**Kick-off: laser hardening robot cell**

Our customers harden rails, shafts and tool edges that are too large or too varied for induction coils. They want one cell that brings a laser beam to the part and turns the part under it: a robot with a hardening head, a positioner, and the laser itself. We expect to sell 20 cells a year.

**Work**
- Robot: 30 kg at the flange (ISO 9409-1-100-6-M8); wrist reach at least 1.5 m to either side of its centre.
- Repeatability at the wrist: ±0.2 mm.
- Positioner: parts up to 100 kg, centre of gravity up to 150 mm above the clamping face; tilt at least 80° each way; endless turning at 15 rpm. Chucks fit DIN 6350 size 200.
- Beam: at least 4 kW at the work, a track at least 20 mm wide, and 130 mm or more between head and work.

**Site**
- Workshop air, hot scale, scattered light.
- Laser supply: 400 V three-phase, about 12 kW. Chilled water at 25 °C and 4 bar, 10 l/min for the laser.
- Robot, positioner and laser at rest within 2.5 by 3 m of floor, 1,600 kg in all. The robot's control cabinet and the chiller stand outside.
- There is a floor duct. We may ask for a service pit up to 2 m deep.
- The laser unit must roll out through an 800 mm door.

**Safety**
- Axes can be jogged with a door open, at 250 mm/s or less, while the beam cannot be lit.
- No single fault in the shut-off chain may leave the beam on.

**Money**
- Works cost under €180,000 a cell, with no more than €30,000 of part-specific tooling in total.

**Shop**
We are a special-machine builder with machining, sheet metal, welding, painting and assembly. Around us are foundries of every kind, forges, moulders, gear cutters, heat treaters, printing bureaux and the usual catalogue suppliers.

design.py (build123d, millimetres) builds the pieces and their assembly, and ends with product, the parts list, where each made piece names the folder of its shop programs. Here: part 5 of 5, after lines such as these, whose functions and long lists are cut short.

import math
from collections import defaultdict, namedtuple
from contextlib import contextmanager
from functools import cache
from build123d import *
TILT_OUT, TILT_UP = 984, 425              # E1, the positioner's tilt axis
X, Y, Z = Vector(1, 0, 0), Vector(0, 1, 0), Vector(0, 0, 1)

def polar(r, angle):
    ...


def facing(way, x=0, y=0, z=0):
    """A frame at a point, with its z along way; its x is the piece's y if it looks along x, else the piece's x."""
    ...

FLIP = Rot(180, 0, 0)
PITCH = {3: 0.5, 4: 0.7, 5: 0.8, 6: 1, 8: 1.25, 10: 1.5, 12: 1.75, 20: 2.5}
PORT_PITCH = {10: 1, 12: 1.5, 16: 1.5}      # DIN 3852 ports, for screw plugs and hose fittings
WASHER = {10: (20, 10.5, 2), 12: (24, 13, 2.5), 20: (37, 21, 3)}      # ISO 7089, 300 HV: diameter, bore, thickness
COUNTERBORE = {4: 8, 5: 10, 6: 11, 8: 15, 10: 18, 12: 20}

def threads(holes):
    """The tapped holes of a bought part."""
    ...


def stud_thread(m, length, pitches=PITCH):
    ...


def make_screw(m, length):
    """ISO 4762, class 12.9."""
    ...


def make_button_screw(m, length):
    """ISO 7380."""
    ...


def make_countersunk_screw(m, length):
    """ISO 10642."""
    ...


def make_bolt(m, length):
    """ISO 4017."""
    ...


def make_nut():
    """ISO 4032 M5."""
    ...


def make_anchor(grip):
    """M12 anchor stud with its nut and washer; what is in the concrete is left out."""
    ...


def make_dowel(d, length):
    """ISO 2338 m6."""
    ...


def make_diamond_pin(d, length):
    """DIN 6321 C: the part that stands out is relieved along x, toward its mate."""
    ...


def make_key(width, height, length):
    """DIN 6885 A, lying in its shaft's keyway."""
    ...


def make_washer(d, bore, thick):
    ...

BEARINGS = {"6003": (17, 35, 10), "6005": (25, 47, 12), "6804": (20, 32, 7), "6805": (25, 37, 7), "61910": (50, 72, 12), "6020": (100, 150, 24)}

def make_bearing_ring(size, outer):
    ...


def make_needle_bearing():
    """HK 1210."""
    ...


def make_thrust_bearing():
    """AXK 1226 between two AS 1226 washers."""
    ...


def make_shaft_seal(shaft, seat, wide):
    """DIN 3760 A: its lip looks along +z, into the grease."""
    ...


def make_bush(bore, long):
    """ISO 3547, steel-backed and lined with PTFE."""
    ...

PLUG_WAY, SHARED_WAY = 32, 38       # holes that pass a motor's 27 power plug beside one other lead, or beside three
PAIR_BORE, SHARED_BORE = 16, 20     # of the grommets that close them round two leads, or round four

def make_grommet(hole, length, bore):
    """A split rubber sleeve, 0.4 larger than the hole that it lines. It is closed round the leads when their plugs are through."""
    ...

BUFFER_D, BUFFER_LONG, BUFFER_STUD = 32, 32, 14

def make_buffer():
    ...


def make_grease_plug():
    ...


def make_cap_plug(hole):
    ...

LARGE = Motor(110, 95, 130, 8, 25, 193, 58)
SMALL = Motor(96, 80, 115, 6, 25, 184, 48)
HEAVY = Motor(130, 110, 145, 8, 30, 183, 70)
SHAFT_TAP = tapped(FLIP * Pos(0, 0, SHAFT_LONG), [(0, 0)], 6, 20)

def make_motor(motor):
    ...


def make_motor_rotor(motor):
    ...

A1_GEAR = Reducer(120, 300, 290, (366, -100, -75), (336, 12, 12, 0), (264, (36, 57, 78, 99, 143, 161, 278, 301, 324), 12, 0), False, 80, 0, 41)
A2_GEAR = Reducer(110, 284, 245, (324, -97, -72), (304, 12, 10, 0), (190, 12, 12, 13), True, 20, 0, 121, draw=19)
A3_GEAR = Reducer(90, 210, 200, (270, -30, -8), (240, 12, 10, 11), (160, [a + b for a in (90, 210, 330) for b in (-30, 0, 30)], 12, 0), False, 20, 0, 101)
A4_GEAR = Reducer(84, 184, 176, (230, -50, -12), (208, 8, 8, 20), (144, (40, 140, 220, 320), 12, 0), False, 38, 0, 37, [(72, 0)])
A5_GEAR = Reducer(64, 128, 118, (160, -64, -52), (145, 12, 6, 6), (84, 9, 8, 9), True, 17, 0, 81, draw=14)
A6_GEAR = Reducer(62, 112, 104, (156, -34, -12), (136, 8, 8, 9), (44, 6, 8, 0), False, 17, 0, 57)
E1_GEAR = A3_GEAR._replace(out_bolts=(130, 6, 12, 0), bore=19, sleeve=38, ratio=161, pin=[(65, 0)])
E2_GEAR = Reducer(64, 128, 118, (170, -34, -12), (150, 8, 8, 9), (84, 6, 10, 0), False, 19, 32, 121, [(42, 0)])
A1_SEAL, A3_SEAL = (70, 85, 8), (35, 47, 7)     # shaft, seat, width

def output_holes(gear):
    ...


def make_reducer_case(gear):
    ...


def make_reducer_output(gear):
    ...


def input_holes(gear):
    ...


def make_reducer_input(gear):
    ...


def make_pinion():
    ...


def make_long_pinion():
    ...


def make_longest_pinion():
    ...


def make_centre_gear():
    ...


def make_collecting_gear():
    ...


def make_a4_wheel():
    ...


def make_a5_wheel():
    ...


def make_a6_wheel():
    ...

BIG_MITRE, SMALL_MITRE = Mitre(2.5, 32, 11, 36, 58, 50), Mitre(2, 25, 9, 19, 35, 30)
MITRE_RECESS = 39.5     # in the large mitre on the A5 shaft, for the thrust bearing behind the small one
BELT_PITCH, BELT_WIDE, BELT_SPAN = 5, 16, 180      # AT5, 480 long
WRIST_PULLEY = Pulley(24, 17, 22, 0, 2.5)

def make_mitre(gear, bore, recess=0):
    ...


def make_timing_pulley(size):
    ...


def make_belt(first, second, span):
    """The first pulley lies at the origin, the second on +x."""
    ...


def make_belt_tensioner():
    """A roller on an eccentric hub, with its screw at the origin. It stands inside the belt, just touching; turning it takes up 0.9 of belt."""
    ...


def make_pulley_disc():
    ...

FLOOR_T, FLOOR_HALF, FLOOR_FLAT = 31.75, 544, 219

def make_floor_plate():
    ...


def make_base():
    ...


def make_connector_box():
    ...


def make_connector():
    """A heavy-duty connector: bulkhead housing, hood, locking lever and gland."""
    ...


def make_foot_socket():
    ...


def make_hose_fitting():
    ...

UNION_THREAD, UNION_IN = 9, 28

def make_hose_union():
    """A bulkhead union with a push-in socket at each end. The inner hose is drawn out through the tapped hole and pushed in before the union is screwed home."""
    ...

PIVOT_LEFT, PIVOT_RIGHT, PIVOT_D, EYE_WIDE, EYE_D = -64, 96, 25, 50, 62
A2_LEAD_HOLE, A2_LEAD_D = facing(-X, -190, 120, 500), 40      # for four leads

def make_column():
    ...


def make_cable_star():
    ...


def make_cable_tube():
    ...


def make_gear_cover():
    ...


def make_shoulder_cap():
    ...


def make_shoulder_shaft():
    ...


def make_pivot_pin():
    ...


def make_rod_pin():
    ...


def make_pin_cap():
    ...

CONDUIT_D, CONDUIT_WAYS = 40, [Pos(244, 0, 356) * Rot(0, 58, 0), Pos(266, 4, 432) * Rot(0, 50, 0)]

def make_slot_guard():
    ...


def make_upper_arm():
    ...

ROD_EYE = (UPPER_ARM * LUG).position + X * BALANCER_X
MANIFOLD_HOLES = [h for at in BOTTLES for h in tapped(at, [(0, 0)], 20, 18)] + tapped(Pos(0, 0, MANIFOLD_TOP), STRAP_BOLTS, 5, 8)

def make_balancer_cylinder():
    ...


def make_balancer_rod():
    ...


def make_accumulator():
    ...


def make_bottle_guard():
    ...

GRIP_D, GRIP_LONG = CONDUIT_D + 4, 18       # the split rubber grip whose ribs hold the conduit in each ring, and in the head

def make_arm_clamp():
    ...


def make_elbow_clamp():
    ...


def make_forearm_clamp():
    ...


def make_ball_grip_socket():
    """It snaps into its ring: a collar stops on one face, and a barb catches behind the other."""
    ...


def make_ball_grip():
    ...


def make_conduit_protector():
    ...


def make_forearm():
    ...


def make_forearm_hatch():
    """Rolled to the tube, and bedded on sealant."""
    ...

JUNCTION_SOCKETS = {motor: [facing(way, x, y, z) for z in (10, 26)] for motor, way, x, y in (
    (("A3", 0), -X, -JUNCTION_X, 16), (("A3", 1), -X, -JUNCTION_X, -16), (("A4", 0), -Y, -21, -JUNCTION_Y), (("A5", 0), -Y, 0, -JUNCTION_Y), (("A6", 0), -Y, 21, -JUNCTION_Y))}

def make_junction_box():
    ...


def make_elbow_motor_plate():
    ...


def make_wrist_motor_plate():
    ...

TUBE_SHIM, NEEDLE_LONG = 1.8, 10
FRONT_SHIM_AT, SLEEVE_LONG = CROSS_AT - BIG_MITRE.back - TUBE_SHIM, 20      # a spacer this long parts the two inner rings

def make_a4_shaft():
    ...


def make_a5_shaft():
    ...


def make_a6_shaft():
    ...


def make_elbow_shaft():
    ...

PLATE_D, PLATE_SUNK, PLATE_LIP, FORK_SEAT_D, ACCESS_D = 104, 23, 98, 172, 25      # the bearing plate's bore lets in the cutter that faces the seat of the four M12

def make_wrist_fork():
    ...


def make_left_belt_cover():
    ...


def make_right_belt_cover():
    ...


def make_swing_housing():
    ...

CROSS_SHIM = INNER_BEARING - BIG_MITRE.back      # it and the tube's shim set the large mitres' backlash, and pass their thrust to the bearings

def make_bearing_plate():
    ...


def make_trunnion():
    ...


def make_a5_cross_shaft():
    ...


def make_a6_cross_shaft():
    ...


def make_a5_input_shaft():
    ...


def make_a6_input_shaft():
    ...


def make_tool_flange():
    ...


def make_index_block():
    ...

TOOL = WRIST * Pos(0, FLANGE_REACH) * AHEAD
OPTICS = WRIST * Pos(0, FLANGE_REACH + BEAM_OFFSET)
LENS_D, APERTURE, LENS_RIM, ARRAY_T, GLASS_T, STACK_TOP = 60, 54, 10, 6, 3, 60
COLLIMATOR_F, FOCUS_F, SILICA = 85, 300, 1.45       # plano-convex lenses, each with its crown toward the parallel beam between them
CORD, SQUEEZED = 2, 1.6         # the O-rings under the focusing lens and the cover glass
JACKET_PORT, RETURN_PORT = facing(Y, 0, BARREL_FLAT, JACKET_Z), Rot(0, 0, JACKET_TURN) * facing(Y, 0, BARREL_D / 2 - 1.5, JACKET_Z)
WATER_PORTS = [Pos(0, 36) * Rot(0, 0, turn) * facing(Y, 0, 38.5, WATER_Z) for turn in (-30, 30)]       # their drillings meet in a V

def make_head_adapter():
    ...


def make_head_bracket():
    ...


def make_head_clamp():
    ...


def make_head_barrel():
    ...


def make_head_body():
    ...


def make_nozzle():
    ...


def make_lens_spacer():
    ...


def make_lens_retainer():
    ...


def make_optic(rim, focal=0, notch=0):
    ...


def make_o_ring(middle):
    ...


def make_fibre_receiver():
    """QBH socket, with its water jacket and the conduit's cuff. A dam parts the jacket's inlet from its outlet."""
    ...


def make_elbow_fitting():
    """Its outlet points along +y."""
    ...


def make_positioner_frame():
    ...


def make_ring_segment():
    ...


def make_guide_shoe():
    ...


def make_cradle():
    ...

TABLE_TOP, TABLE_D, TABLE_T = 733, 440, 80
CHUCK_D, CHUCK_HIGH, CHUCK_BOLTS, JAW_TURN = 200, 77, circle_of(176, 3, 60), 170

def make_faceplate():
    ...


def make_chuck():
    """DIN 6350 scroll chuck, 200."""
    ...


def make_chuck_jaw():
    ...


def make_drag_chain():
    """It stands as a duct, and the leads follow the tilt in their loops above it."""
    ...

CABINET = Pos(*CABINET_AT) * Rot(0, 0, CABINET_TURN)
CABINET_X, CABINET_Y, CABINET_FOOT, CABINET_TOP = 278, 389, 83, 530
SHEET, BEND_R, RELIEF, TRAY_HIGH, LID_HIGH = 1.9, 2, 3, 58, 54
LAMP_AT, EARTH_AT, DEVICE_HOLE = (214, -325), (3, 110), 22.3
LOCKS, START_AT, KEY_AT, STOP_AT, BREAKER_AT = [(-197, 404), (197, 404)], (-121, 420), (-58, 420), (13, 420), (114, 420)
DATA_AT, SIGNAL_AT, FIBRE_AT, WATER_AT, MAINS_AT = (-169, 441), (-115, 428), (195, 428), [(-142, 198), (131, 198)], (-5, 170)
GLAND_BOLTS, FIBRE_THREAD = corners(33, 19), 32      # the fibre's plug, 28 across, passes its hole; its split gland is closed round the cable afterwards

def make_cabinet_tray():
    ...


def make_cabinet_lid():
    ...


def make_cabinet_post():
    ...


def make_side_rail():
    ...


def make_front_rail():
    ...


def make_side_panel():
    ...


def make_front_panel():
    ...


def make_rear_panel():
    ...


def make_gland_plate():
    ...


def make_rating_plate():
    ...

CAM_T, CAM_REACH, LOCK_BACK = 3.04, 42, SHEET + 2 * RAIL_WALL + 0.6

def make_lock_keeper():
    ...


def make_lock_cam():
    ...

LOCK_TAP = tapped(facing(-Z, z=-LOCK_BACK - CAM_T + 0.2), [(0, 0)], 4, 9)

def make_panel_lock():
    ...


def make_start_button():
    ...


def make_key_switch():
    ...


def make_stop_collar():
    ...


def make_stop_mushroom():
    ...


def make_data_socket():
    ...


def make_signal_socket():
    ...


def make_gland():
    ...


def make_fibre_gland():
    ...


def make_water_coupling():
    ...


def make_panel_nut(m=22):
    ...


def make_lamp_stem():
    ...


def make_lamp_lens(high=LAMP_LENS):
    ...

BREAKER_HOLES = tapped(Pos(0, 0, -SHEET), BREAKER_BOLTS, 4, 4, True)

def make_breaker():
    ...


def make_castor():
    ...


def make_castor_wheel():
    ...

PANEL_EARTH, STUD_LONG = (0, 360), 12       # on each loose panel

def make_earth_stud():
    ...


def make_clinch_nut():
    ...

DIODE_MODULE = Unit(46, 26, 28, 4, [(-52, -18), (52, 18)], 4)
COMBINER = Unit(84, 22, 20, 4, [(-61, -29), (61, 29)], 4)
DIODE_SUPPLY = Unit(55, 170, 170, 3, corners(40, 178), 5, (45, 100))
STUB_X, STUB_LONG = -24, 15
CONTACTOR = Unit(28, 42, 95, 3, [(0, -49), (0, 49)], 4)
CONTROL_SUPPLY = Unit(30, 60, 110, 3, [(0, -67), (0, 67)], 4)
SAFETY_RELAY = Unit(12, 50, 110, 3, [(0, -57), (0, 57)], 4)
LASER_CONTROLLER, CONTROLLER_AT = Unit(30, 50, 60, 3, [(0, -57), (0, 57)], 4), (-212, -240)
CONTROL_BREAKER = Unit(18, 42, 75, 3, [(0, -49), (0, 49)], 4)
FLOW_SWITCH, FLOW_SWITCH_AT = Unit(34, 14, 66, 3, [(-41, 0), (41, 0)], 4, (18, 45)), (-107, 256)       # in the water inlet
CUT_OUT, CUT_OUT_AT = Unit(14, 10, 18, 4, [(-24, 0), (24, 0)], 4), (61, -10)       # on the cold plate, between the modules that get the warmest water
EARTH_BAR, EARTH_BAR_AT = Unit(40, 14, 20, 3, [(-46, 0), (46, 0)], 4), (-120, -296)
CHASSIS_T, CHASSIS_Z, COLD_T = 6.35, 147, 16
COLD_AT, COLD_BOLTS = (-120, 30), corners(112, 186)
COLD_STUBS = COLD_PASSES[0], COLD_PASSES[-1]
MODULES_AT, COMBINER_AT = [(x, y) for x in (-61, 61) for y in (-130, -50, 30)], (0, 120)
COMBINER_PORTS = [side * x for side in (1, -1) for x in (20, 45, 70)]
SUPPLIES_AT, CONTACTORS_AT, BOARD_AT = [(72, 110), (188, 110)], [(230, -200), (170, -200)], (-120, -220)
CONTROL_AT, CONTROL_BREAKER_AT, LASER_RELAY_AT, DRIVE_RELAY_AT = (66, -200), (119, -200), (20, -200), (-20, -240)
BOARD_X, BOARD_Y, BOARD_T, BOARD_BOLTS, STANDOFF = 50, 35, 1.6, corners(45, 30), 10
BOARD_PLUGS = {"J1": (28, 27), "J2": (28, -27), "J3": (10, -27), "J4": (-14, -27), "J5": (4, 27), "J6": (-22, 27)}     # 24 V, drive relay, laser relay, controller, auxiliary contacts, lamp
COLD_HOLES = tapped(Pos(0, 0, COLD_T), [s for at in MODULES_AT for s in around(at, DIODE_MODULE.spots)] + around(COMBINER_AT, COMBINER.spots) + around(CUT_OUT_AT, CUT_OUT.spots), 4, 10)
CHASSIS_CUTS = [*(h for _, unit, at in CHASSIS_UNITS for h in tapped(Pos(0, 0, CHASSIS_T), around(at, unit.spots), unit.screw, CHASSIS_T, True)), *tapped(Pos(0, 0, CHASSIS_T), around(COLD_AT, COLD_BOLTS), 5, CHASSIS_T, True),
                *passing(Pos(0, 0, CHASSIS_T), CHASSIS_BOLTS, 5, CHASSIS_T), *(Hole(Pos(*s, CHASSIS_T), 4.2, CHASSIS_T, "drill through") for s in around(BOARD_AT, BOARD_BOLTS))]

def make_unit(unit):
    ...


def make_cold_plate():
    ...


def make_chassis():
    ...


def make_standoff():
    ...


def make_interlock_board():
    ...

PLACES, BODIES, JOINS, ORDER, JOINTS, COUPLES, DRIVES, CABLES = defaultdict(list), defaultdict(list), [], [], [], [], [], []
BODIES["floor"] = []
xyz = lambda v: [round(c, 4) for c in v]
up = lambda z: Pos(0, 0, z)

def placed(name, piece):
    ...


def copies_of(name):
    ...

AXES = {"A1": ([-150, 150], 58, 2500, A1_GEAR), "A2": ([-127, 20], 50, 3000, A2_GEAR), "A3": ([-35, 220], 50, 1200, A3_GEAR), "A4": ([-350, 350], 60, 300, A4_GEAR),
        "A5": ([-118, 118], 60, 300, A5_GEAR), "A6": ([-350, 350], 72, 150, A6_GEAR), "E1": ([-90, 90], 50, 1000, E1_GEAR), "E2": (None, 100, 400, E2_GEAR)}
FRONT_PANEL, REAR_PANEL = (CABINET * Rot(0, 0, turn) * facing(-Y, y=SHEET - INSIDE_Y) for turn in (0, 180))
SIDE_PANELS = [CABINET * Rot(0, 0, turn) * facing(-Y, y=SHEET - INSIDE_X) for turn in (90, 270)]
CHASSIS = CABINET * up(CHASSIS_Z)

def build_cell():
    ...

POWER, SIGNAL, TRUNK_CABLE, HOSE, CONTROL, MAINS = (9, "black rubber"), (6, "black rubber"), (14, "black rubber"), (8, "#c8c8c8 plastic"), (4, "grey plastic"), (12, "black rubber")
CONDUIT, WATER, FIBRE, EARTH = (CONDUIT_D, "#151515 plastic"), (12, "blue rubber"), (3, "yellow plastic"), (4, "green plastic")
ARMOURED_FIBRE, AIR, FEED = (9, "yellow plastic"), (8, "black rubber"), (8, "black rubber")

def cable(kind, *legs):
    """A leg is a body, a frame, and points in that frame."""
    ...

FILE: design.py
def wire_cabinet():
    """A control lead has two cores or more, and a mains lead four with its earth. The ring lugs on the earth studs are left out"""
    deck = CHASSIS * up(CHASSIS_T)
    cold, rear, front = deck * Pos(*COLD_AT, COLD_T), REAR_PANEL * up(SHEET), FRONT_PANEL * up(SHEET)

    def end(at, spot, rise=30):
        return at * Pos(*spot), rise

    def terminal(box, at, way, x=0, base=deck):
        return end(base * Pos(*at), (x, way * (box.y - 8), box.high))

    def run(kind, start, stop, *between):
        """Leaves both ends square."""
        cable(kind, ("floor", start[0], (0, 0, 0), (0, 0, start[1] / 3)), ("floor", CABINET, *between), ("floor", stop[0], (0, 0, stop[1] / 3), (0, 0, 0)))

    behind = lambda panel, spot, deep: end(panel * Pos(*spot, -deep) * FLIP, (0, 0))
    board = lambda x, y: end(CHASSIS * Pos(*BOARD_AT, STANDOFF + BOARD_T), (x, y))
    breaker = lambda x, y: behind(front, (BREAKER_AT[0] + x, BREAKER_AT[1] + y), 62)
    run(MAINS, behind(rear, MAINS_AT, 10), breaker(0, 8), (8, 310, 225), (10, 245, 374), (83, -220, 420))
    frame_earth, bar = end(REAR_PANEL * FLIP, (-EARTH_AT[0], -EARTH_AT[1], 2.7)), lambda x, way: terminal(EARTH_BAR, EARTH_BAR_AT, way, x)
    run(EARTH, behind(rear, MAINS_AT, 10), frame_earth, (0, 345, 140))
    run(EARTH, frame_earth, bar(30, 1), (-14, 340, 150), (-12, 310, 290), (-10, 200, 340), (-20, -200, 340), (-80, -286, 250))
    for panel, x, *slack in ((FRONT_PANEL, 10, (-100, -306, 290), (-30, -336, 362)), (SIDE_PANELS[0], -10, (-110, -310, 280), (60, -310, 330), (226, -250, 370), (230, -40, 362)), (SIDE_PANELS[1], -30, (-170, -290, 280), (-228, -50, 356))):
        run(EARTH, bar(x, -1), behind(panel, PANEL_EARTH, STUD_LONG), *slack)
    contactor = lambda k, way, x=0: terminal(CONTACTOR, CONTACTORS_AT[k], way, x)
    relay = lambda way, x=0: terminal(SAFETY_RELAY, LASER_RELAY_AT, way, x)
    drives = lambda way, x=0: terminal(SAFETY_RELAY, DRIVE_RELAY_AT, way, x)
    controller = lambda way, x=0: terminal(LASER_CONTROLLER, CONTROLLER_AT, way, x)
    run(MAINS, breaker(18, -26), contactor(0, -1), (186, -262, 360))
    run(MAINS, contactor(0, 1), contactor(1, -1), (215, -183, 304), (184, -218, 303))
    run(MAINS, breaker(-18, -26), terminal(CONTROL_BREAKER, CONTROL_BREAKER_AT, -1), (106, -263, 343))
    run(FEED, terminal(CONTROL_BREAKER, CONTROL_BREAKER_AT, 1), terminal(CONTROL_SUPPLY, CONTROL_AT, -1), (112, -178, 300), (78, -232, 314))
    for k, at in enumerate(SUPPLIES_AT):
        run(MAINS, contactor(1, 1, 20 * k - 10), terminal(DIODE_SUPPLY, at, -1), (at[0] / 3 + 112, -149, 357), (at[0] + 7 - 8 * k, -84, 381))
        run(CONTROL, controller(1, 20 - 10 * k), terminal(DIODE_SUPPLY, at, -1, -42), (-150, -176 + 8 * k, 330 + 20 * k), (at[0] / 2 - 50, -84 - 10 * k, 400 + 16 * k))      # set-point and gate
        run(CONTROL, relay(1, 6), terminal(DIODE_SUPPLY, at, -1, -30), (at[0] / 2 - 6, -110, 392))
        string = [s for s in MODULES_AT if (s[0] > 0) != k]
        ends = [terminal(DIODE_SUPPLY, at, 1, -30), *(terminal(DIODE_MODULE, s, way, 0, cold) for s in string[::-1] for way in (1, -1)), terminal(DIODE_SUPPLY, at, 1, 30)]
        for a, b in zip(ends[::2], ends[1::2]):
            here, there = ((CABINET.inverse() * e[0]).position for e in (a, b))
            crest = [(here.X + f * (there.X - here.X), here.Y + f * (there.Y - here.Y), 380 + 10 * k) for f in (0.25, 0.75)] if abs(here.Z - there.Z) > 1 else [tuple((here + there) / 2 + Z * 32)]
            run(SIGNAL, a, b, *crest)
    for spot, port in zip(MODULES_AT, COMBINER_PORTS):      # a module's fibre bears R 60, so it arches over to the combiner's far half
        a, b = terminal(DIODE_MODULE, spot, -1, 30, cold), terminal(COMBINER, COMBINER_AT, -1, port, cold)
        here, there = ((CABINET.inverse() * e[0] * up(e[1] / 3)).position for e in (a, b))
        half = (here - there) / 2
        run(FIBRE, a, b, *(tuple(there + half + half * along + Z * half.length * rise) for along, rise in (polar(1, angle) for angle in range(15, 180, 15))))
    run(ARMOURED_FIBRE, terminal(COMBINER, COMBINER_AT, 1, -60, cold), behind(rear, FIBRE_AT, 12), (-190, 240, 360))
    cold_in, cold_out = (end(deck * Pos(*COLD_AT) * facing(Y, x, 222, COLD_T / 2), (0, 0)) for x in COLD_STUBS)
    (first_in, first_out), (second_out, second_in) = ([end(deck * Pos(*at) * facing(Y, STUB_X, DIODE_SUPPLY.y + STUB_LONG, z), (0, 0), 9) for z in DIODE_SUPPLY.stubs] for at in SUPPLIES_AT)
    flow_out, flow_in = (end(deck * Pos(*FLOW_SWITCH_AT) * facing(Y, STUB_X, FLOW_SWITCH.y + STUB_LONG, z), (0, 0), 9) for z in FLOW_SWITCH.stubs)
    run(WATER, behind(rear, WATER_AT[1], 30), flow_in)
    run(WATER, flow_out, cold_in, (-175, 326, 167), (-219, 288, 162))
    run(WATER, cold_out, first_in, (-26, 300, 163), (9, 332, 182))
    run(WATER, first_out, second_in, (65, 343, 253), (147, 343, 253))
    run(WATER, second_out, behind(rear, WATER_AT[0], 30), (159, 316, 198), (146, 334, 198))
    run(CONTROL, terminal(CONTROL_SUPPLY, CONTROL_AT, 1), board(*BOARD_PLUGS["J1"]), (36, -170, 320), (-70, -200, 260))
    run(CONTROL, drives(-1, -6), board(*BOARD_PLUGS["J2"]), (-44, -278, 300), (-86, -254, 250))
    run(CONTROL, relay(-1), board(*BOARD_PLUGS["J3"]), (-6, -246, 310), (-100, -246, 270))
    run(CONTROL, controller(-1, 15), board(*BOARD_PLUGS["J4"]), (-180, -272, 250), (-142, -252, 230))
    run(CONTROL, behind(rear, DATA_AT, 20), controller(1, -20), (130, 290, 456), (-190, -110, 420))
    run(CONTROL, behind(rear, (SIGNAL_AT[0] + 4, SIGNAL_AT[1]), 20), controller(1, -10), (84, 280, 436), (-180, -120, 396))       # beam on
    run(CONTROL, behind(rear, (SIGNAL_AT[0] - 4, SIGNAL_AT[1]), 20), drives(1), (96, 250, 424), (-6, -130, 424))                  # doors, enabling switch, mode, torque off
    run(CONTROL, behind(front, STOP_AT, 40), drives(-1, 6), (4, -304, 390))
    for spot, k in ((KEY_AT, 0), (START_AT, 1)):
        run(CONTROL, behind(front, (spot[0], spot[1] - 4), 30), drives(-1, 2 - 4 * k), (spot[0] * 0.7, -306, 386))
        run(CONTROL, behind(front, (spot[0], spot[1] + 4), 30), relay(-1, 4 - 12 * k), (spot[0] * 0.6, -280, 400))
    run(CONTROL, drives(1, 6), relay(1, -8), (0, -178, 286))
    run(CONTROL, relay(1), controller(1), (-20, -160, 340), (-180, -190, 300))      # cooling and fibre are sound
    run(CONTROL, terminal(CUT_OUT, CUT_OUT_AT, -1, 0, cold), relay(1, -6), (-50, 0, 290), (4, -130, 320))
    run(CONTROL, terminal(FLOW_SWITCH, FLOW_SWITCH_AT, -1), relay(1, -3), (-96, 226, 310), (8, -130, 350))
    run(CONTROL, terminal(COMBINER, COMBINER_AT, 1, 60, cold), relay(1, 3), (-50, 140, 300), (12, -130, 335))       # the fibre's two safety loops, one for each channel
    run(CONTROL, terminal(COMBINER, COMBINER_AT, 1, 68, cold), relay(1, 8), (-42, 140, 300), (18, -130, 335))
    run(CONTROL, relay(-1, -4), contactor(1, -1, -20), (40, -256, 326), (130, -250, 316))       # the two coils
    run(CONTROL, relay(-1, 6), contactor(0, -1, 20), (50, -276, 346), (224, -270, 320))
    run(CONTROL, relay(-1, 8), contactor(1, -1, 20), (50, -264, 338), (166, -254, 328))         # the mirror contacts
    run(CONTROL, contactor(1, -1, 15), contactor(0, -1, -20), (199, -234, 268))
    run(CONTROL, contactor(1, 1, -20), board(*BOARD_PLUGS["J5"]), (120, -140, 330), (-90, -180, 316))
    run(CONTROL, end(CABINET * Pos(*LAMP_AT, CABINET_TOP - 12) * FLIP, (0, 0)), board(*BOARD_PLUGS["J6"]), (160, -260, 440), (-110, -190, 380))


# ================================================================ what each piece is
WHITE, GREY, DARK, BLACK = "#f0f0ee paint", "#6c6c6c paint", "#505050 paint", "#141414 paint"
IRON, ALLOY, BAR, PLAIN, GEAR_STEEL, SHAFT_STEEL, SKIN = "ductile iron", "aluminium A356", "aluminium 6061-T6", "mild steel S235", "case-hardening steel 16MnCr5", "alloy steel 42CrMo4", "steel DC01"
MADE = {  # material, finish: pieces
    (PLAIN, GREY): ["Floor plate", "Ring segment", "Guide shoe"],
    (IRON, GREY): ["Base"],
    (IRON, DARK): ["Cradle"],
    (IRON, WHITE): ["Column", "Gear cover", "Shoulder cap", "Upper arm", "Forearm", "Positioner frame"],
    (IRON, "steel"): ["Faceplate"],
    (ALLOY, WHITE): ["Wrist fork", "Swing housing", "Left belt cover", "Right belt cover"],
    (ALLOY, BLACK): ["Connector box"],
    (GEAR_STEEL, "steel"): ["Pinion", "Long pinion", "Longest pinion", "Centre gear", "Collecting gear", "A4 wheel", "A5 wheel", "A6 wheel"],
    (SHAFT_STEEL, "steel"): ["Shoulder shaft", "Elbow shaft", "A4 shaft", "A5 shaft", "A6 shaft", "A5 cross shaft", "A6 cross shaft", "A5 input shaft", "A6 input shaft", "Rod pin", "Trunnion"],
    (SHAFT_STEEL, WHITE): ["Pivot pin", "Tool flange"],
    (BAR, "aluminium"): ["Cable tube", "Bearing plate", "Pulley disc", "Head adapter", "Head bracket", "Head clamp", "Head barrel", "Head body", "Nozzle", "Lens spacer", "Lens retainer"],
    (BAR, BLACK): ["Pin cap", "Arm clamp", "Elbow clamp", "Forearm clamp", "Index block"],
    (BAR, WHITE): ["Elbow motor plate", "Wrist motor plate"],
    (PLAIN, BLACK): ["Bottle guard"],
    (PLAIN, WHITE): ["Cabinet post", "Side rail", "Front rail", "Lock keeper"],
    (SKIN, WHITE): ["Cabinet tray", "Cabinet lid", "Side panel", "Front panel", "Rear panel", "Forearm hatch"],
    (SKIN, "zinc steel"): ["Lock cam", "Gland plate"],
    (PLAIN, "zinc steel"): ["Chassis"],
    ("stainless steel 304", "stainless steel"): ["Rating plate"],
    ("FR4", "green"): ["Interlock board"]}
REDUCER_GRAMS = {"A1": (10500, 42000, 5800), "A2": (16000, 29000, 220), "A3": (5700, 16500, 220), "A4": (5500, 10500, 1050),      # case, output, input
                 "A5": (1570, 4000, 190), "A6": (2000, 2900, 190), "E1": (5700, 16500, 440), "E2": (2400, 4300, 410)}
STANDARDS = {"Screw": "ISO4762", "Thread-locked screw": "ISO4762", "Thread-locked button screw": "ISO7380", "Thread-locked countersunk screw": "ISO10642", "Bolt": "ISO4017", "Dowel": "ISO2338", "Nut": "ISO4032"}


def bought(what, finish, grams, material="steel", holes=(), male=()):
    return {"bought": what, "finish": finish, "material": material, "grams": grams, **({"threads": [*threads(holes), *male]} if holes or male else {})}


def device(what, finish, grams, back):
    return bought(what, finish, grams, "brass" if finish == "chrome" else "PA6", male=stud_thread(22, back))


def pieces():
    large, small = (f"AC servo motor 400 V {power} 2000 rpm with 24 V brake, absolute encoder and shaft seal" for power in ("1.5 kW 7.2 Nm", "0.75 kW 3.6 Nm"))
    balancer, chuck, lamp, stop = "hydraulic counterbalance cylinder 50/28 x 320", "three-jaw scroll chuck 200 DIN 6350", "signal tower 30 mm LED 24 V 2 W with flash input", "emergency stop button 22 mm 2 NC 24 V 3 A"
    castor, connector, ball = "twin-wheel swivel castor 54 with brake 80 kg", "heavy-duty connector 500 V 16 A, keyed", "split ball-joint grip for 40 mm corrugated conduit, 25 degrees each way"
    found = {
        "Anchor": bought("concrete anchor M12 with nut and washer", "zinc steel", 95),
        **{f"Washer M{m}": {"bought": f"ISO7089 M{m}"} for m in WASHER}, "Washer M4": bought("wide washer DIN 9021 4.3 x 12 x 1", "zinc steel", 1), "End washer": bought("shaft end washer 6.4 x 24 x 3", "blackened steel", 10),
        "Clinch nut": {"bought": "CLINCH M5"}, "Standoff": {"bought": "STANDOFF M3x10"},
        "Connector": bought(connector, "#1c1c1c paint", 380, "aluminium"), "Foot socket": bought(connector, "#1c1c1c paint", 150, "aluminium"),
        "Hose fitting": bought("push-in hose fitting M12 x 1.5", "chrome", 25, "brass", male=stud_thread(12, 7, PORT_PITCH)),
        "Hose union": bought("bulkhead union M16 x 1.5 with sealing ring, push-in at both ends for 8 mm hose", "chrome", 50, "brass", male=stud_thread(16, UNION_THREAD, PORT_PITCH)),
        "Elbow fitting": bought("push-in elbow fitting M10 x 1 with sealing ring, for 8 mm hose", "chrome", 35, "brass", male=stud_thread(10, 7, PORT_PITCH)),
        "Grease plug": bought("screw plug DIN 908 M10 x 1 with sealing ring", "zinc steel", 8, male=stud_thread(10, 8, PORT_PITCH)), "Cap plug": bought("ribbed cap plug 20", "white rubber", 2, "rubber EPDM"),
        "Access plug": bought("ribbed cap plug 25", "white rubber", 3, "rubber EPDM"),
        "Buffer": bought("polyurethane buffer 32 x 32 M8", "#e6e6e2 plastic", 40, "TPU", male=stud_thread(8, BUFFER_STUD)),
        "Large motor": bought(large, BLACK, 6400, "aluminium"), "Large motor rotor": bought(large, "steel", 2200, holes=SHAFT_TAP),
        "Tilt motor": bought(large, BLACK, 7000, "aluminium"), "Tilt motor rotor": bought(large, "steel", 2700, holes=SHAFT_TAP),
        "Small motor": bought(small, BLACK, 4300, "aluminium"), "Small motor rotor": bought(small, "steel", 1500, holes=SHAFT_TAP),
        "Balancer cylinder": bought(balancer, BLACK, 7500, holes=MANIFOLD_HOLES), "Balancer rod": bought(balancer, "chrome", 2750),
        "Accumulator": bought("nitrogen accumulator 0.75 l 330 bar, charged to 70 bar", BLACK, 4200, male=stud_thread(20, 17)),
        "Pivot bush": bought("PTFE-lined wrapped bush ISO 3547 25 x 28 x 50", "bronze", 46), "Rod bush": bought("PTFE-lined wrapped bush ISO 3547 20 x 23 x 30", "bronze", 23),
        **{f"{axis} seal": bought("radial shaft seal DIN 3760 A {} x {} x {} NBR".format(*size), "black rubber", grams, "rubber NBR") for axis, size, grams in (("A1", A1_SEAL, 16), ("A3", A3_SEAL, 7))},
        "Conduit grip": bought("split ribbed grip for 40 mm corrugated conduit", "black rubber", 6, "rubber EPDM"),
        "Ball grip socket": bought(ball, "#151515 plastic", 20, "PA6"), "Ball grip": bought(ball, "#151515 plastic", 30, "PA6"),
        "Junction box": bought("potted servo junction box 600 V 6 A with 2 glands and 10 keyed sockets", "black plastic", 190, "PA6"),
        "Slot guard": bought("half-round edge guard strip 14 x 4, cut to length", "#e6e6e2 plastic", 50, "TPU"),
        "Conduit protector": bought("protector ball for 40 mm conduit", "#151515 plastic", 40, "PA6"),
        "Cross shim": bought("shim ring pack DIN 988 17 x 22 x 4", "steel", 5), "Tube shim": bought("shim ring pack DIN 988 25 x 31 x 1.8", "steel", 4),
        "Bearing spacer": bought("ground inner ring IR 25 x 29 x 20", "steel", 25),
        "Core washer": bought("shaft end washer 4.3 x 18 x 2", "blackened steel", 4), "Belt tensioner": bought("eccentric tension roller 30 x 18, throw 4.5", "steel", 70),
        "Earth stud": bought("weld stud ISO 13918 PT M5 x 12", "zinc steel", 2, male=[{"male": True, "d": 5, "pitch": PITCH[5], "from": (0, 0, 1), "to": (0, 0, STUD_LONG)}]),
        "Earth bar": bought("earth bar, 6 ways of 4 mm2", "brass", 120, "brass"), "Thermal cut-out": bought("thermal cut-out 45 C, 2 NC, 24 V 2 A", "black plastic", 15, "PA6"),
        "Cable star": bought("slit cable star 64 x 25, 13 holes", "black rubber", 70, "rubber EPDM"),
        "Needle bearing": bought("needle roller bearing HK 1210", "steel", 5), "Thrust bearing": bought("needle thrust bearing AXK 1226 with two washers AS 1226", "steel", 10),
        "Large mitre": bought("hardened mitre gear module 2.5, 32 teeth, bore 25", "steel", 330), "Large cross mitre": bought("hardened mitre gear module 2.5, 32 teeth, bore 17", "steel", 370),
        "Small mitre": bought("hardened mitre gear module 2, 25 teeth, bore 12", "steel", 110),
        "Pulley": bought("timing pulley AT5, 24 teeth, bore 17", "aluminium", 45, "aluminium"), "Belt": bought("timing belt 16 AT5 480", "black rubber", 18, "rubber"),
        "Collimating lens": bought(f"collimating lens 60, f {COLLIMATOR_F}, fused silica", "clear", 75, "glass"), "Focusing lens": bought(f"focusing lens 60, f {FOCUS_F}, fused silica", "clear", 75, "glass"),
        "Homogeniser": bought("lens array 60 with a key notch, for a 5 x 25 spot", "clear", 37, "glass"), "Cover glass": bought("cover glass 60 x 3", "clear", 19, "glass"),
        "O-ring": bought("O-ring 56 x 2 FKM", "black rubber", 1, "rubber FKM"), "Jacket O-ring": bought("O-ring 52 x 2 FKM", "black rubber", 1, "rubber FKM"),
        "Upper jacket O-ring": bought("O-ring 56 x 2 FKM", "black rubber", 1, "rubber FKM"),
        "Fibre receiver": bought("water-cooled QBH fibre receiver, which closes each of the plug's two safety loops through contacts of its own below 70 C", "stainless steel", 450, "aluminium"),
        "Chuck": bought(chuck, "steel", 15800), "Chuck jaw": bought(chuck, "steel", 950),
        "Drag chain": bought("closed drag chain 76 x 56 with locked links and two brackets", "#262626 plastic", 1300, "PA6"),
        "Castor": bought(castor, "zinc steel", 420), "Castor wheel": bought(castor, "#d9772b plastic", 60, "PA6"),
        "Panel nut": {**bought("panel nut M22 x 1.5", "chrome", 6, "brass"), "threads": [{"male": False, "d": 22, "pitch": 1.5, "from": (0, 0, 0), "to": (0, 0, 3)}]},
        "Fibre gland": bought("split cable gland M32 for a 9 mm cable with its plug on", "black plastic", 35, "PA6", male=stud_thread(FIBRE_THREAD, 12)),
        "Fibre gland nut": {**bought("panel nut M32 x 1.5", "chrome", 12, "brass"), "threads": [{"male": False, "d": FIBRE_THREAD, "pitch": 1.5, "from": (0, 0, 0), "to": (0, 0, 3)}]},
        "Start button": device("push button 22 mm 2 NO 24 V 3 A", "chrome", 45, 30), "Key switch": device("key selector 22 mm, 3 positions, 4 contacts 24 V 3 A", "chrome", 60, 30),
        "Stop button": device(stop, "black plastic", 50, 40), "Stop mushroom": bought(stop, "#d3161c plastic", 15, "PA6"),
        "Data socket": device("Ethernet panel socket M22", "#3f7fb5 plastic", 20, 20), "Signal socket": device("interlock panel socket 19 pins M22", "black plastic", 40, 20),
        "Gland": device("cable gland M22 with strain relief", "black plastic", 20, 12), "Water coupling": device("bulkhead water coupling M22", "chrome", 260, 30),
        "Lamp stem": device(lamp, "white plastic", 40, 12), "Green lamp": bought(lamp, "#4a9a22 plastic", 15, "PC"), "Red lamp": bought(lamp, "#8e2730 plastic", 15, "PC"), "Lamp cap": bought(lamp, "white plastic", 5, "PC"),
        "Panel lock": bought("quarter-turn cam lock M22", "chrome", 55, "zinc", LOCK_TAP, stud_thread(22, LOCK_BACK)),
        "Breaker": bought("circuit breaker 4 poles 400 V 25 A", "white plastic", 480, "PA6", BREAKER_HOLES),
        "Cold plate": bought("water-cooled cold plate 250 x 400, 8 kW", "aluminium", 4800, "aluminium", COLD_HOLES),
        "Diode module": bought("fibre-coupled laser diode module 940 nm, 850 W of light", "gold", 950, "copper"), "Fibre combiner": bought("fibre combiner 6 x 1 with QBH cable and its two separate safety loops", "aluminium", 600, "aluminium"),
        "Diode supply": bought("water-cooled diode power supply 400 V 6 kW with set-point and inhibit inputs", "zinc steel", 14000),
        "Contactor": bought("contactor 400 V 25 A with 2 mirror contacts and 1 NO, suppressed coil 24 V 5 W", "grey plastic", 550, "PA6"),
        "Control breaker": bought("circuit breaker 2 poles 400 V 2 A", "white plastic", 240, "PA6"), "Flow switch": bought("flow switch, 2 contacts 24 V 1 A that open under 7 l/min", "brass", 380, "brass"),
        "Control supply": bought("power supply 400 V to 24 V 120 W", "zinc steel", 750), "Safety relay": bought("configurable two-channel safety relay 24 V 2 W with monitored reset, feedback loop and 6 safety contacts", "yellow plastic", 220, "PA6"),
        "Laser controller": bought("laser control unit 24 V 6 W with Ethernet, beam-on input, 2 gated set-point outputs 0 to 10 V and 2 status outputs", "grey plastic", 260, "PA6")}
    for axis, (_, _, _, gear) in AXES.items():
        for part, grams, holes in zip(("case", "output", "input"), REDUCER_GRAMS[axis], ((), output_holes(gear), input_holes(gear))):
            found[f"{axis} reducer {part}"] = bought(f"cycloidal reducer {gear.body} mm {gear.ratio}:1 with main bearings and seals", "steel" if axis in ("A1", "E1", "E2") else WHITE, grams, holes=holes)
    for name in PLACES:
        kind, _, size = name.rpartition(" ")
        if kind in STANDARDS:
            found[name] = {"bought": f"{STANDARDS[kind]} {size}"}
        elif kind == "Grommet":
            found[name] = bought(f"split cable grommet sleeve {size}", "black rubber", round(math.prod(map(int, size.split("x"))) / 40), "rubber EPDM")
        elif kind == "Diamond pin":
            d, length = map(int, size.split("x"))
            found[name] = bought(f"diamond locating pin DIN 6321 C {size}", "steel", round(d * d * length * 0.0055))
        elif kind == "Key" and size[0].isdigit():
            found[name] = bought(f"parallel key DIN 6885 A {size}", "steel", round(math.prod(map(int, size.split("x"))) * 0.0074, 1))
        elif name.endswith(" ring"):
            size = name.split()[1]
            bore, outside, width = BEARINGS[size]
            found[name] = bought(f"sealed ball bearing {size} C3 {bore} x {outside} x {width}", "steel", round((outside ** 2 - bore ** 2) * width * (0.0027 if "outer" in name else 0.0015))) if bore > 25 else {"bought": f"BEARING {size}"}
    for (material, finish), names in MADE.items():
        found.update({name: {"folder": name.lower().replace(" ", "_"), "material": material, "finish": finish} for name in names})
    return found


if __name__ == "__main__":
    build_cell()
    assembly = Compound(children=[
        *placed("Floor plate", make_floor_plate()),  # Floor plate
        *placed("Anchor", make_anchor(FLOOR_T)),  # Anchor
        *placed("Base", make_base()),  # Base
        *placed("Connector box", make_connector_box()),  # Connector box
        *placed("Connector", make_connector()),  # Connector
        *placed("Hose fitting", make_hose_fitting()),  # Hose fitting
        *placed("Hose union", make_hose_union()),  # Hose union
        *placed("A1 reducer case", make_reducer_case(A1_GEAR)),  # A1 reducer case
        *placed("A1 reducer output", make_reducer_output(A1_GEAR)),  # A1 reducer output
        *placed("A1 reducer input", make_reducer_input(A1_GEAR)),  # A1 reducer input
        *placed("Centre gear", make_centre_gear()),  # Centre gear

        *placed("A1 seal", make_shaft_seal(*A1_SEAL)),  # A1 seal
        *placed("Column", make_column()),  # Column
        *placed("Cable tube", make_cable_tube()),  # Cable tube
        *placed("Cable star", make_cable_star()),  # Cable star
        *placed("Large motor", make_motor(LARGE)),  # Large motor
        *placed("Large motor rotor", make_motor_rotor(LARGE)),  # Large motor rotor
        *placed("Pinion", make_pinion()),  # Pinion
        *placed("End washer", make_washer(24, 6.4, 3)),  # End washer
        *placed("Buffer", make_buffer()),  # Buffer
        *placed("Balancer cylinder", make_balancer_cylinder()),  # Balancer cylinder
        *placed("Balancer rod", make_balancer_rod()),  # Balancer rod
        *placed("Pivot bush", make_bush(PIVOT_D, EYE_WIDE)),  # Pivot bush
        *placed("Rod bush", make_bush(20, 30)),  # Rod bush
        *placed("Accumulator", make_accumulator()),  # Accumulator
        *placed("Bottle guard", make_bottle_guard()),  # Bottle guard
        *placed("Pivot pin", make_pivot_pin()),  # Pivot pin
        *placed("Pin cap", make_pin_cap()),  # Pin cap
        *placed("Upper arm", make_upper_arm()),  # Upper arm
        *placed("Slot guard", make_slot_guard()),  # Slot guard
        *placed("Bearing 6020 outer ring", make_bearing_ring("6020", True)),  # Bearing 6020 outer ring
        *placed("Bearing 6020 inner ring", make_bearing_ring("6020", False)),  # Bearing 6020 inner ring
        *placed("A2 reducer case", make_reducer_case(A2_GEAR)),  # A2 reducer case
        *placed("A2 reducer output", make_reducer_output(A2_GEAR)),  # A2 reducer output
        *placed("A2 reducer input", make_reducer_input(A2_GEAR)),  # A2 reducer input
        *placed("Shoulder cap", make_shoulder_cap()),  # Shoulder cap
        *placed("Shoulder shaft", make_shoulder_shaft()),  # Shoulder shaft
        *placed("Collecting gear", make_collecting_gear()),  # Collecting gear
        *placed("Gear cover", make_gear_cover()),  # Gear cover
        *placed("Grease plug", make_grease_plug()),  # Grease plug
        *placed("Rod pin", make_rod_pin()),  # Rod pin
        *placed("Long pinion", make_long_pinion()),  # Long pinion
        *placed("Forearm", make_forearm()),  # Forearm
        *placed("A3 reducer case", make_reducer_case(A3_GEAR)),  # A3 reducer case
        *placed("A3 reducer output", make_reducer_output(A3_GEAR)),  # A3 reducer output
        *placed("A3 reducer input", make_reducer_input(A3_GEAR)),  # A3 reducer input
        *placed("Elbow shaft", make_elbow_shaft()),  # Elbow shaft
        *placed("A3 seal", make_shaft_seal(*A3_SEAL)),  # A3 seal
        *placed("Elbow motor plate", make_elbow_motor_plate()),  # Elbow motor plate
        *placed("Bearing 6804 outer ring", make_bearing_ring("6804", True)),  # Bearing 6804 outer ring
        *placed("Bearing 6804 inner ring", make_bearing_ring("6804", False)),  # Bearing 6804 inner ring
        *placed("Small motor", make_motor(SMALL)),  # Small motor
        *placed("Small motor rotor", make_motor_rotor(SMALL)),  # Small motor rotor
        *placed("A4 reducer case", make_reducer_case(A4_GEAR)),  # A4 reducer case
        *placed("A4 reducer output", make_reducer_output(A4_GEAR)),  # A4 reducer output
        *placed("A4 reducer input", make_reducer_input(A4_GEAR)),  # A4 reducer input
        *placed("Bearing 61910 outer ring", make_bearing_ring("61910", True)),  # Bearing 61910 outer ring
        *placed("Bearing 61910 inner ring", make_bearing_ring("61910", False)),  # Bearing 61910 inner ring
        *placed("A4 shaft", make_a4_shaft()),  # A4 shaft
        *placed("A4 wheel", make_a4_wheel()),  # A4 wheel
        *placed("A5 wheel", make_a5_wheel()),  # A5 wheel
        *placed("A6 wheel", make_a6_wheel()),  # A6 wheel
        *placed("Wrist fork", make_wrist_fork()),  # Wrist fork
        *placed("A5 cross shaft", make_a5_cross_shaft()),  # A5 cross shaft
        *placed("Bearing 6003 outer ring", make_bearing_ring("6003", True)),  # Bearing 6003 outer ring
        *placed("Bearing 6003 inner ring", make_bearing_ring("6003", False)),  # Bearing 6003 inner ring
        *placed("Cross shim", make_washer(22, 17.1, CROSS_SHIM)),  # Cross shim
        *placed("Large cross mitre", make_mitre(BIG_MITRE, 17)),  # Large cross mitre
        *placed("A6 cross shaft", make_a6_cross_shaft()),  # A6 cross shaft
        *placed("Small mitre", make_mitre(SMALL_MITRE, 12)),  # Small mitre
        *placed("A5 shaft", make_a5_shaft()),  # A5 shaft
        *placed("Needle bearing", make_needle_bearing()),  # Needle bearing
        *placed("Thrust bearing", make_thrust_bearing()),  # Thrust bearing
        *placed("Bearing 6805 outer ring", make_bearing_ring("6805", True)),  # Bearing 6805 outer ring
        *placed("Bearing 6805 inner ring", make_bearing_ring("6805", False)),  # Bearing 6805 inner ring
        *placed("Bearing spacer", make_washer(29, 25, SLEEVE_LONG)),  # Bearing spacer
        *placed("Bearing plate", make_bearing_plate()),  # Bearing plate
        *placed("Bearing 6005 outer ring", make_bearing_ring("6005", True)),  # Bearing 6005 outer ring
        *placed("Bearing 6005 inner ring", make_bearing_ring("6005", False)),  # Bearing 6005 inner ring
        *placed("Tube shim", make_washer(31, 25.1, TUBE_SHIM)),  # Tube shim
        *placed("Large mitre", make_mitre(BIG_MITRE, 25, MITRE_RECESS)),  # Large mitre
        *placed("A6 shaft", make_a6_shaft()),  # A6 shaft
        *placed("Cap plug", make_cap_plug(COUNTERBORE[12])),  # Cap plug
        *placed("Access plug", make_cap_plug(ACCESS_D)),  # Access plug
        *placed("Core washer", make_washer(18, 4.3, 2)),  # Core washer
        *placed("Wrist motor plate", make_wrist_motor_plate()),  # Wrist motor plate
        *placed("Longest pinion", make_longest_pinion()),  # Longest pinion
        *placed("Swing housing", make_swing_housing()),  # Swing housing
        *placed("A6 input shaft", make_a6_input_shaft()),  # A6 input shaft
        *placed("A6 reducer case", make_reducer_case(A6_GEAR)),  # A6 reducer case
        *placed("A6 reducer output", make_reducer_output(A6_GEAR)),  # A6 reducer output
        *placed("A6 reducer input", make_reducer_input(A6_GEAR)),  # A6 reducer input
        *placed("Tool flange", make_tool_flange()),  # Tool flange
        *placed("Index block", make_index_block()),  # Index block
        *placed("A5 reducer case", make_reducer_case(A5_GEAR)),  # A5 reducer case
        *placed("A5 reducer output", make_reducer_output(A5_GEAR)),  # A5 reducer output
        *placed("A5 reducer input", make_reducer_input(A5_GEAR)),  # A5 reducer input
        *placed("A5 input shaft", make_a5_input_shaft()),  # A5 input shaft
        *placed("Trunnion", make_trunnion()),  # Trunnion
        *placed("Pulley", make_timing_pulley(WRIST_PULLEY)),  # Pulley
        *placed("Belt", make_belt(WRIST_PULLEY, WRIST_PULLEY, BELT_SPAN)),  # Belt
        *placed("Pulley disc", make_pulley_disc()),  # Pulley disc
        *placed("Belt tensioner", make_belt_tensioner()),  # Belt tensioner
        *placed("Left belt cover", make_left_belt_cover()),  # Left belt cover
        *placed("Right belt cover", make_right_belt_cover()),  # Right belt cover
        *placed("Head adapter", make_head_adapter()),  # Head adapter
        *placed("Head bracket", make_head_bracket()),  # Head bracket
        *placed("Head clamp", make_head_clamp()),  # Head clamp
        *placed("Head barrel", make_head_barrel()),  # Head barrel
        *placed("Collimating lens", make_optic(LENS_RIM, COLLIMATOR_F)),  # Collimating lens
        *placed("Lens spacer", make_lens_spacer()),  # Lens spacer
        *placed("Lens retainer", make_lens_retainer()),  # Lens retainer
        *placed("Homogeniser", make_optic(ARRAY_T, notch=4.05)),  # Homogeniser
        *placed("Focusing lens", make_optic(LENS_RIM, FOCUS_F)),  # Focusing lens
        *placed("Head body", make_head_body()),  # Head body
        *placed("O-ring", make_o_ring(LENS_D - CORD)),  # O-ring
        *placed("Nozzle", make_nozzle()),  # Nozzle
        *placed("Cover glass", make_optic(GLASS_T)),  # Cover glass
        *placed("Fibre receiver", make_fibre_receiver()),  # Fibre receiver
        *placed("Jacket O-ring", make_o_ring(APERTURE + 2 - SQUEEZED)),  # Jacket O-ring
        *placed("Upper jacket O-ring", make_o_ring(LENS_D - SQUEEZED)),  # Upper jacket O-ring
        *placed("Elbow fitting", make_elbow_fitting()),  # Elbow fitting
        *placed("Grommet 40x40", make_grommet(A2_LEAD_D, 40, SHARED_BORE)),  # Grommet 40x40
        *placed("Grommet 38x16", make_grommet(SHARED_WAY, 16, SHARED_BORE)),  # Grommet 38x16
        *placed("Grommet 32x16", make_grommet(PLUG_WAY, 16, PAIR_BORE)),  # Grommet 32x16
        *placed("Junction box", make_junction_box()),  # Junction box
        *placed("Screw M4x40", make_screw(4, 40)),  # Screw M4x40
        *placed("Forearm hatch", make_forearm_hatch()),  # Forearm hatch
        *placed("Arm clamp", make_arm_clamp()),  # Arm clamp
        *placed("Elbow clamp", make_elbow_clamp()),  # Elbow clamp
        *placed("Forearm clamp", make_forearm_clamp()),  # Forearm clamp
        *placed("Conduit grip", make_grommet(GRIP_D, GRIP_LONG, CONDUIT_D)),  # Conduit grip
        *placed("Ball grip socket", make_ball_grip_socket()),  # Ball grip socket
        *placed("Ball grip", make_ball_grip()),  # Ball grip
        *placed("Conduit protector", make_conduit_protector()),  # Conduit protector
        *placed("Positioner frame", make_positioner_frame()),  # Positioner frame
        *placed("Foot socket", make_foot_socket()),  # Foot socket
        *placed("E1 reducer case", make_reducer_case(E1_GEAR)),  # E1 reducer case
        *placed("E1 reducer output", make_reducer_output(E1_GEAR)),  # E1 reducer output
        *placed("E1 reducer input", make_reducer_input(E1_GEAR)),  # E1 reducer input
        *placed("Tilt motor", make_motor(HEAVY)),  # Tilt motor
        *placed("Tilt motor rotor", make_motor_rotor(HEAVY)),  # Tilt motor rotor
        *placed("Cradle", make_cradle()),  # Cradle
        *placed("Ring segment", make_ring_segment()),  # Ring segment
        *placed("Guide shoe", make_guide_shoe()),  # Guide shoe
        *placed("E2 reducer case", make_reducer_case(E2_GEAR)),  # E2 reducer case
        *placed("E2 reducer output", make_reducer_output(E2_GEAR)),  # E2 reducer output
        *placed("E2 reducer input", make_reducer_input(E2_GEAR)),  # E2 reducer input
        *placed("Faceplate", make_faceplate()),  # Faceplate
        *placed("Chuck", make_chuck()),  # Chuck
        *placed("Chuck jaw", make_chuck_jaw()),  # Chuck jaw
        *placed("Drag chain", make_drag_chain()),  # Drag chain
        *placed("Cabinet tray", make_cabinet_tray()),  # Cabinet tray
        *placed("Clinch nut", make_clinch_nut()),  # Clinch nut
        *placed("Cabinet post", make_cabinet_post()),  # Cabinet post
        *placed("Front rail", make_front_rail()),  # Front rail
        *placed("Lock keeper", make_lock_keeper()),  # Lock keeper
        *placed("Side rail", make_side_rail()),  # Side rail
        *placed("Rear panel", make_rear_panel()),  # Rear panel
        *placed("Cabinet lid", make_cabinet_lid()),  # Cabinet lid
        *placed("Castor", make_castor()),  # Castor
        *placed("Castor wheel", make_castor_wheel()),  # Castor wheel
        *placed("Data socket", make_data_socket()),  # Data socket
        *placed("Panel nut", make_panel_nut()),  # Panel nut
        *placed("Signal socket", make_signal_socket()),  # Signal socket
        *placed("Gland", make_gland()),  # Gland
        *placed("Fibre gland", make_fibre_gland()),  # Fibre gland
        *placed("Fibre gland nut", make_panel_nut(FIBRE_THREAD)),  # Fibre gland nut
        *placed("Water coupling", make_water_coupling()),  # Water coupling
        *placed("Gland plate", make_gland_plate()),  # Gland plate
        *placed("Lamp stem", make_lamp_stem()),  # Lamp stem
        *placed("Green lamp", make_lamp_lens()),  # Green lamp
        *placed("Red lamp", make_lamp_lens()),  # Red lamp
        *placed("Lamp cap", make_lamp_lens(13)),  # Lamp cap
        *placed("Rating plate", make_rating_plate()),  # Rating plate
        *placed("Chassis", make_chassis()),  # Chassis
        *placed("Standoff", make_standoff()),  # Standoff
        *placed("Cold plate", make_cold_plate()),  # Cold plate
        *placed("Diode module", make_unit(DIODE_MODULE)),  # Diode module
        *placed("Fibre combiner", make_unit(COMBINER)),  # Fibre combiner
        *placed("Thermal cut-out", make_unit(CUT_OUT)),  # Thermal cut-out
        *placed("Diode supply", make_unit(DIODE_SUPPLY)),  # Diode supply
        *placed("Contactor", make_unit(CONTACTOR)),  # Contactor
        *placed("Control supply", make_unit(CONTROL_SUPPLY)),  # Control supply
        *placed("Control breaker", make_unit(CONTROL_BREAKER)),  # Control breaker
        *placed("Flow switch", make_unit(FLOW_SWITCH)),  # Flow switch
        *placed("Safety relay", make_unit(SAFETY_RELAY)),  # Safety relay
        *placed("Laser controller", make_unit(LASER_CONTROLLER)),  # Laser controller
        *placed("Earth bar", make_unit(EARTH_BAR)),  # Earth bar
        *placed("Interlock board", make_interlock_board()),  # Interlock board
        *placed("Front panel", make_front_panel()),  # Front panel
        *placed("Earth stud", make_earth_stud()),  # Earth stud
        *placed("Start button", make_start_button()),  # Start button
        *placed("Key switch", make_key_switch()),  # Key switch
        *placed("Stop button", make_stop_collar()),  # Stop button
        *placed("Stop mushroom", make_stop_mushroom()),  # Stop mushroom
        *placed("Breaker", make_breaker()),  # Breaker
        *placed("Panel lock", make_panel_lock()),  # Panel lock
        *placed("Lock cam", make_lock_cam()),  # Lock cam
        *placed("Side panel", make_side_panel()),  # Side panel
        *placed("Bolt M20x55", make_bolt(20, 55)),  # Bolt M20x55
        *placed("Diamond pin 8x16", make_diamond_pin(8, 16)),  # Diamond pin 8x16
        *placed("Diamond pin 8x24", make_diamond_pin(8, 24)),  # Diamond pin 8x24
        *placed("Diamond pin 12x30", make_diamond_pin(12, 30)),  # Diamond pin 12x30
        *placed("Dowel 8x16", make_dowel(8, 16)),  # Dowel 8x16
        *placed("Dowel 8x24", make_dowel(8, 24)),  # Dowel 8x24
        *placed("Dowel 12x28", make_dowel(12, 28)),  # Dowel 12x28
        *placed("Dowel 12x30", make_dowel(12, 30)),  # Dowel 12x30
        *placed("Key 4x4x12", make_key(4, 4, 12)),  # Key 4x4x12
        *placed("Key 5x5x16", make_key(5, 5, 16)),  # Key 5x5x16
        *placed("Key 6x6x25", make_key(6, 6, 25)),  # Key 6x6x25
        *placed("Key 8x5x14", make_key(8, 5, 14)),  # Key 8x5x14
        *placed("Key 8x5x18", make_key(8, 5, 18)),  # Key 8x5x18
        *placed("Key 8x5x40", make_key(8, 5, 40)),  # Key 8x5x40
        *placed("Nut M5", make_nut()),  # Nut M5
        *placed("Screw M4x30", make_screw(4, 30)),  # Screw M4x30
        *placed("Screw M5x20", make_screw(5, 20)),  # Screw M5x20
        *placed("Screw M5x25", make_screw(5, 25)),  # Screw M5x25
        *placed("Screw M5x30", make_screw(5, 30)),  # Screw M5x30
        *placed("Screw M5x60", make_screw(5, 60)),  # Screw M5x60
        *placed("Screw M6x16", make_screw(6, 16)),  # Screw M6x16
        *placed("Screw M6x20", make_screw(6, 20)),  # Screw M6x20
        *placed("Screw M6x25", make_screw(6, 25)),  # Screw M6x25
        *placed("Screw M8x20", make_screw(8, 20)),  # Screw M8x20
        *placed("Screw M8x25", make_screw(8, 25)),  # Screw M8x25
        *placed("Screw M8x30", make_screw(8, 30)),  # Screw M8x30
        *placed("Screw M8x35", make_screw(8, 35)),  # Screw M8x35
        *placed("Screw M8x55", make_screw(8, 55)),  # Screw M8x55
        *placed("Screw M8x70", make_screw(8, 70)),  # Screw M8x70
        *placed("Screw M10x30", make_screw(10, 30)),  # Screw M10x30
        *placed("Screw M10x40", make_screw(10, 40)),  # Screw M10x40
        *placed("Screw M10x45", make_screw(10, 45)),  # Screw M10x45
        *placed("Screw M10x80", make_screw(10, 80)),  # Screw M10x80
        *placed("Screw M12x45", make_screw(12, 45)),  # Screw M12x45
        *placed("Screw M12x50", make_screw(12, 50)),  # Screw M12x50
        *placed("Screw M12x55", make_screw(12, 55)),  # Screw M12x55
        *placed("Screw M12x60", make_screw(12, 60)),  # Screw M12x60
        *placed("Screw M12x120", make_screw(12, 120)),  # Screw M12x120
        *placed("Thread-locked button screw M4x8", make_button_screw(4, 8)),  # Thread-locked button screw M4x8
        *placed("Thread-locked button screw M5x10", make_button_screw(5, 10)),  # Thread-locked button screw M5x10
        *placed("Thread-locked button screw M5x12", make_button_screw(5, 12)),  # Thread-locked button screw M5x12
        *placed("Thread-locked button screw M5x20", make_button_screw(5, 20)),  # Thread-locked button screw M5x20
        *placed("Thread-locked countersunk screw M6x20", make_countersunk_screw(6, 20)),  # Thread-locked countersunk screw M6x20
        *placed("Thread-locked countersunk screw M6x70", make_countersunk_screw(6, 70)),  # Thread-locked countersunk screw M6x70
        *placed("Thread-locked screw M3x8", make_screw(3, 8)),  # Thread-locked screw M3x8
        *placed("Thread-locked screw M4x10", make_screw(4, 10)),  # Thread-locked screw M4x10
        *placed("Thread-locked screw M4x12", make_screw(4, 12)),  # Thread-locked screw M4x12
        *placed("Thread-locked screw M5x10", make_screw(5, 10)),  # Thread-locked screw M5x10
        *placed("Thread-locked screw M5x12", make_screw(5, 12)),  # Thread-locked screw M5x12
        *placed("Thread-locked screw M6x20", make_screw(6, 20)),  # Thread-locked screw M6x20
        *placed("Thread-locked screw M6x35", make_screw(6, 35)),  # Thread-locked screw M6x35
        *placed("Thread-locked screw M6x40", make_screw(6, 40)),  # Thread-locked screw M6x40
        *placed("Thread-locked screw M6x60", make_screw(6, 60)),  # Thread-locked screw M6x60
        *placed("Thread-locked screw M6x90", make_screw(6, 90)),  # Thread-locked screw M6x90
        *placed("Thread-locked screw M8x20", make_screw(8, 20)),  # Thread-locked screw M8x20
        *placed("Washer M4", make_washer(12, 4.3, 1)),  # Washer M4
        *placed("Washer M10", make_washer(*WASHER[10])),  # Washer M10
        *placed("Washer M12", make_washer(*WASHER[12])),  # Washer M12
        *placed("Washer M20", make_washer(*WASHER[20])),  # Washer M20
    ])
    product = {
        "name": "Laser hardening cell",
        "yearly": 20,
        "pieces": pieces(),
        "bodies": dict(BODIES),
        "joins": JOINS,
        "joints": JOINTS,
        "loops": [{"between": ["rod", "upper arm"], "at": xyz(ROD_EYE), "axis": [1, 0, 0]}],
        "couples": COUPLES,
        "drives": DRIVES,
        "tools": [{"on": "Tool flange-1", "at": xyz(TOOL.position), "payload_kg": 30}, {"on": "Chuck-1", "at": [0, TILT_OUT, TABLE_TOP + CHUCK_HIGH], "payload_kg": 100}],
        # Rails of the robot's controller, which stands in a cabinet of its own:
        #   560 V DC link, eleven servo channels: 3.6 A (9 A peak) for each 1.5 kW motor of A1, A2, E1 and E2, 1.9 A (5 A peak) for each 0.75 kW motor of A3 to A6.
        #   24 V 8 A for the brakes, one output of 0.7 A a motor; 5 V 0.1 A on each encoder input.
        #   Each motor has a 9 mm power lead (4 x 1.5 mm2, and 2 x 0.5 for its brake) and a 6 mm encoder lead; the plugs bear 16 A.
        #   A1, A2: from the first two power and data sockets of the connector box, through the cable tube into the well.
        #   A3 to A6: from the third sockets, as a 14 mm power trunk (26 x 0.75 mm2) and a 9 mm encoder trunk, through the upper arm and the inner conduit to the junction box in the forearm, where each motor's leads plug in.
        #   E1, E2: from the socket on the upright, E2 through the drag chain, with the air from the two unions beside it. Every motor is earthed through its power lead.
        #   The outer conduit takes the fibre, which rises on the A1 axis from the floor's pit, to the head, and the water there and back from the connector box's two unions.
        # Rails of the laser's cabinet:
        #   400 V three-phase 25 A on 4 mm2: mains gland, breaker, two contactors in series, two water-cooled diode supplies (6 kW each), three diode modules in series on each.
        #   400 V 2 A on 1.5 mm2, behind the control breaker: the control supply.
        #   24 V 5 A: control supply, interlock board (2 A fuse), and from it two safety relays (0.1 A each), two contactor coils (0.2 A each), the laser controller (0.25 A) and the signal tower (0.1 A).
        #   The key selects 0, set-up or run. Neither relay closes by itself: each waits for the start button to be pressed and let go, the drive relay first and the laser relay on a second press.
        #   Drive relay: the stop button lies in both channels, with the cell's doors (run) or the pendant's enabling switch (set-up), which come through the signal socket.
        #     Two contacts take the torque off all drives and set the brakes; a third holds the robot to 250 mm/s in set-up; two lie in the laser relay's channels.
        #   Laser relay: the drive relay, the key (run only), the flow switch and the thermal cut-out lie in both channels, and the fibre has a safety loop of its own in each, which also watches the head's heat.
        #     Both contactors' mirror contacts lie in its reset loop. Two contacts feed a coil each, and two inhibit the diode supplies. So the axes can be jogged with a door open or the chiller off, and the laser can't be lit.
        #   Laser controller: it takes the power over Ethernet (data socket) and the robot's beam-on line (signal socket), and gives each diode supply its own gated set-point.
        #   Tower: green with both contactors open and cooling and fibre sound; steady red with either contactor closed; flashing red while the beam is on; dark after a fault of cooling or fibre.
        #   Earth: from the mains lead to the frame's stud and the earth bar, and from there to a stud on each loose panel.
        #   Water, 10 l/min: rear coupling, flow switch, cold plate, both diode supplies, rear coupling.
        # The leads, hoses and fibre between the three machines lie in the floor's duct and are left out
        "cables": CABLES,
        "order": ORDER,
        "stands": False,
        "mounted": ["Floor plate-1", "Positioner frame-1", *copies_of("Anchor"), *copies_of("Castor wheel")],      # the site's four M16 anchors hold the frame, and the cabinet only stands on its braked wheels
        "show": [{"move": {"A2": -14, "A3": 2, "A5": 12, "E1": 20}, "seconds": 1},
                 {"move": {"E2": 180, "A1": 3}, "seconds": 1.8, "steady": True},
                 {"move": {"A1": -40, "A2": -5, "A3": 20, "A4": 60, "A5": -45, "A6": 90, "E1": -75}, "seconds": 2},
                 {"move": {"A1": 0, "A2": 0, "A3": 0, "A4": 0, "A5": 0, "A6": 0, "E1": 0}, "seconds": 1.6}],
        "spec": {"grams": 1370000, "volts": 400, "watts": 12000, "mates": [["Tool flange-1", "PCD 100"]],
                 "flows": [{"of": "water", "bar": 4, "bore": bore, "in": xyz(mouths[0].position), "out": xyz(mouths[1].position)} for bore, mouths in (
                     (4, [OPTICS * at * up(-14) for at in WATER_PORTS]),
                     (4, [OPTICS * at * up(-14) for at in (JACKET_PORT, RETURN_PORT)]),
                     (7, [CHASSIS * Pos(*COLD_AT, CHASSIS_T) * Pos(x, 218, COLD_T / 2) for x in COLD_STUBS]))]}}
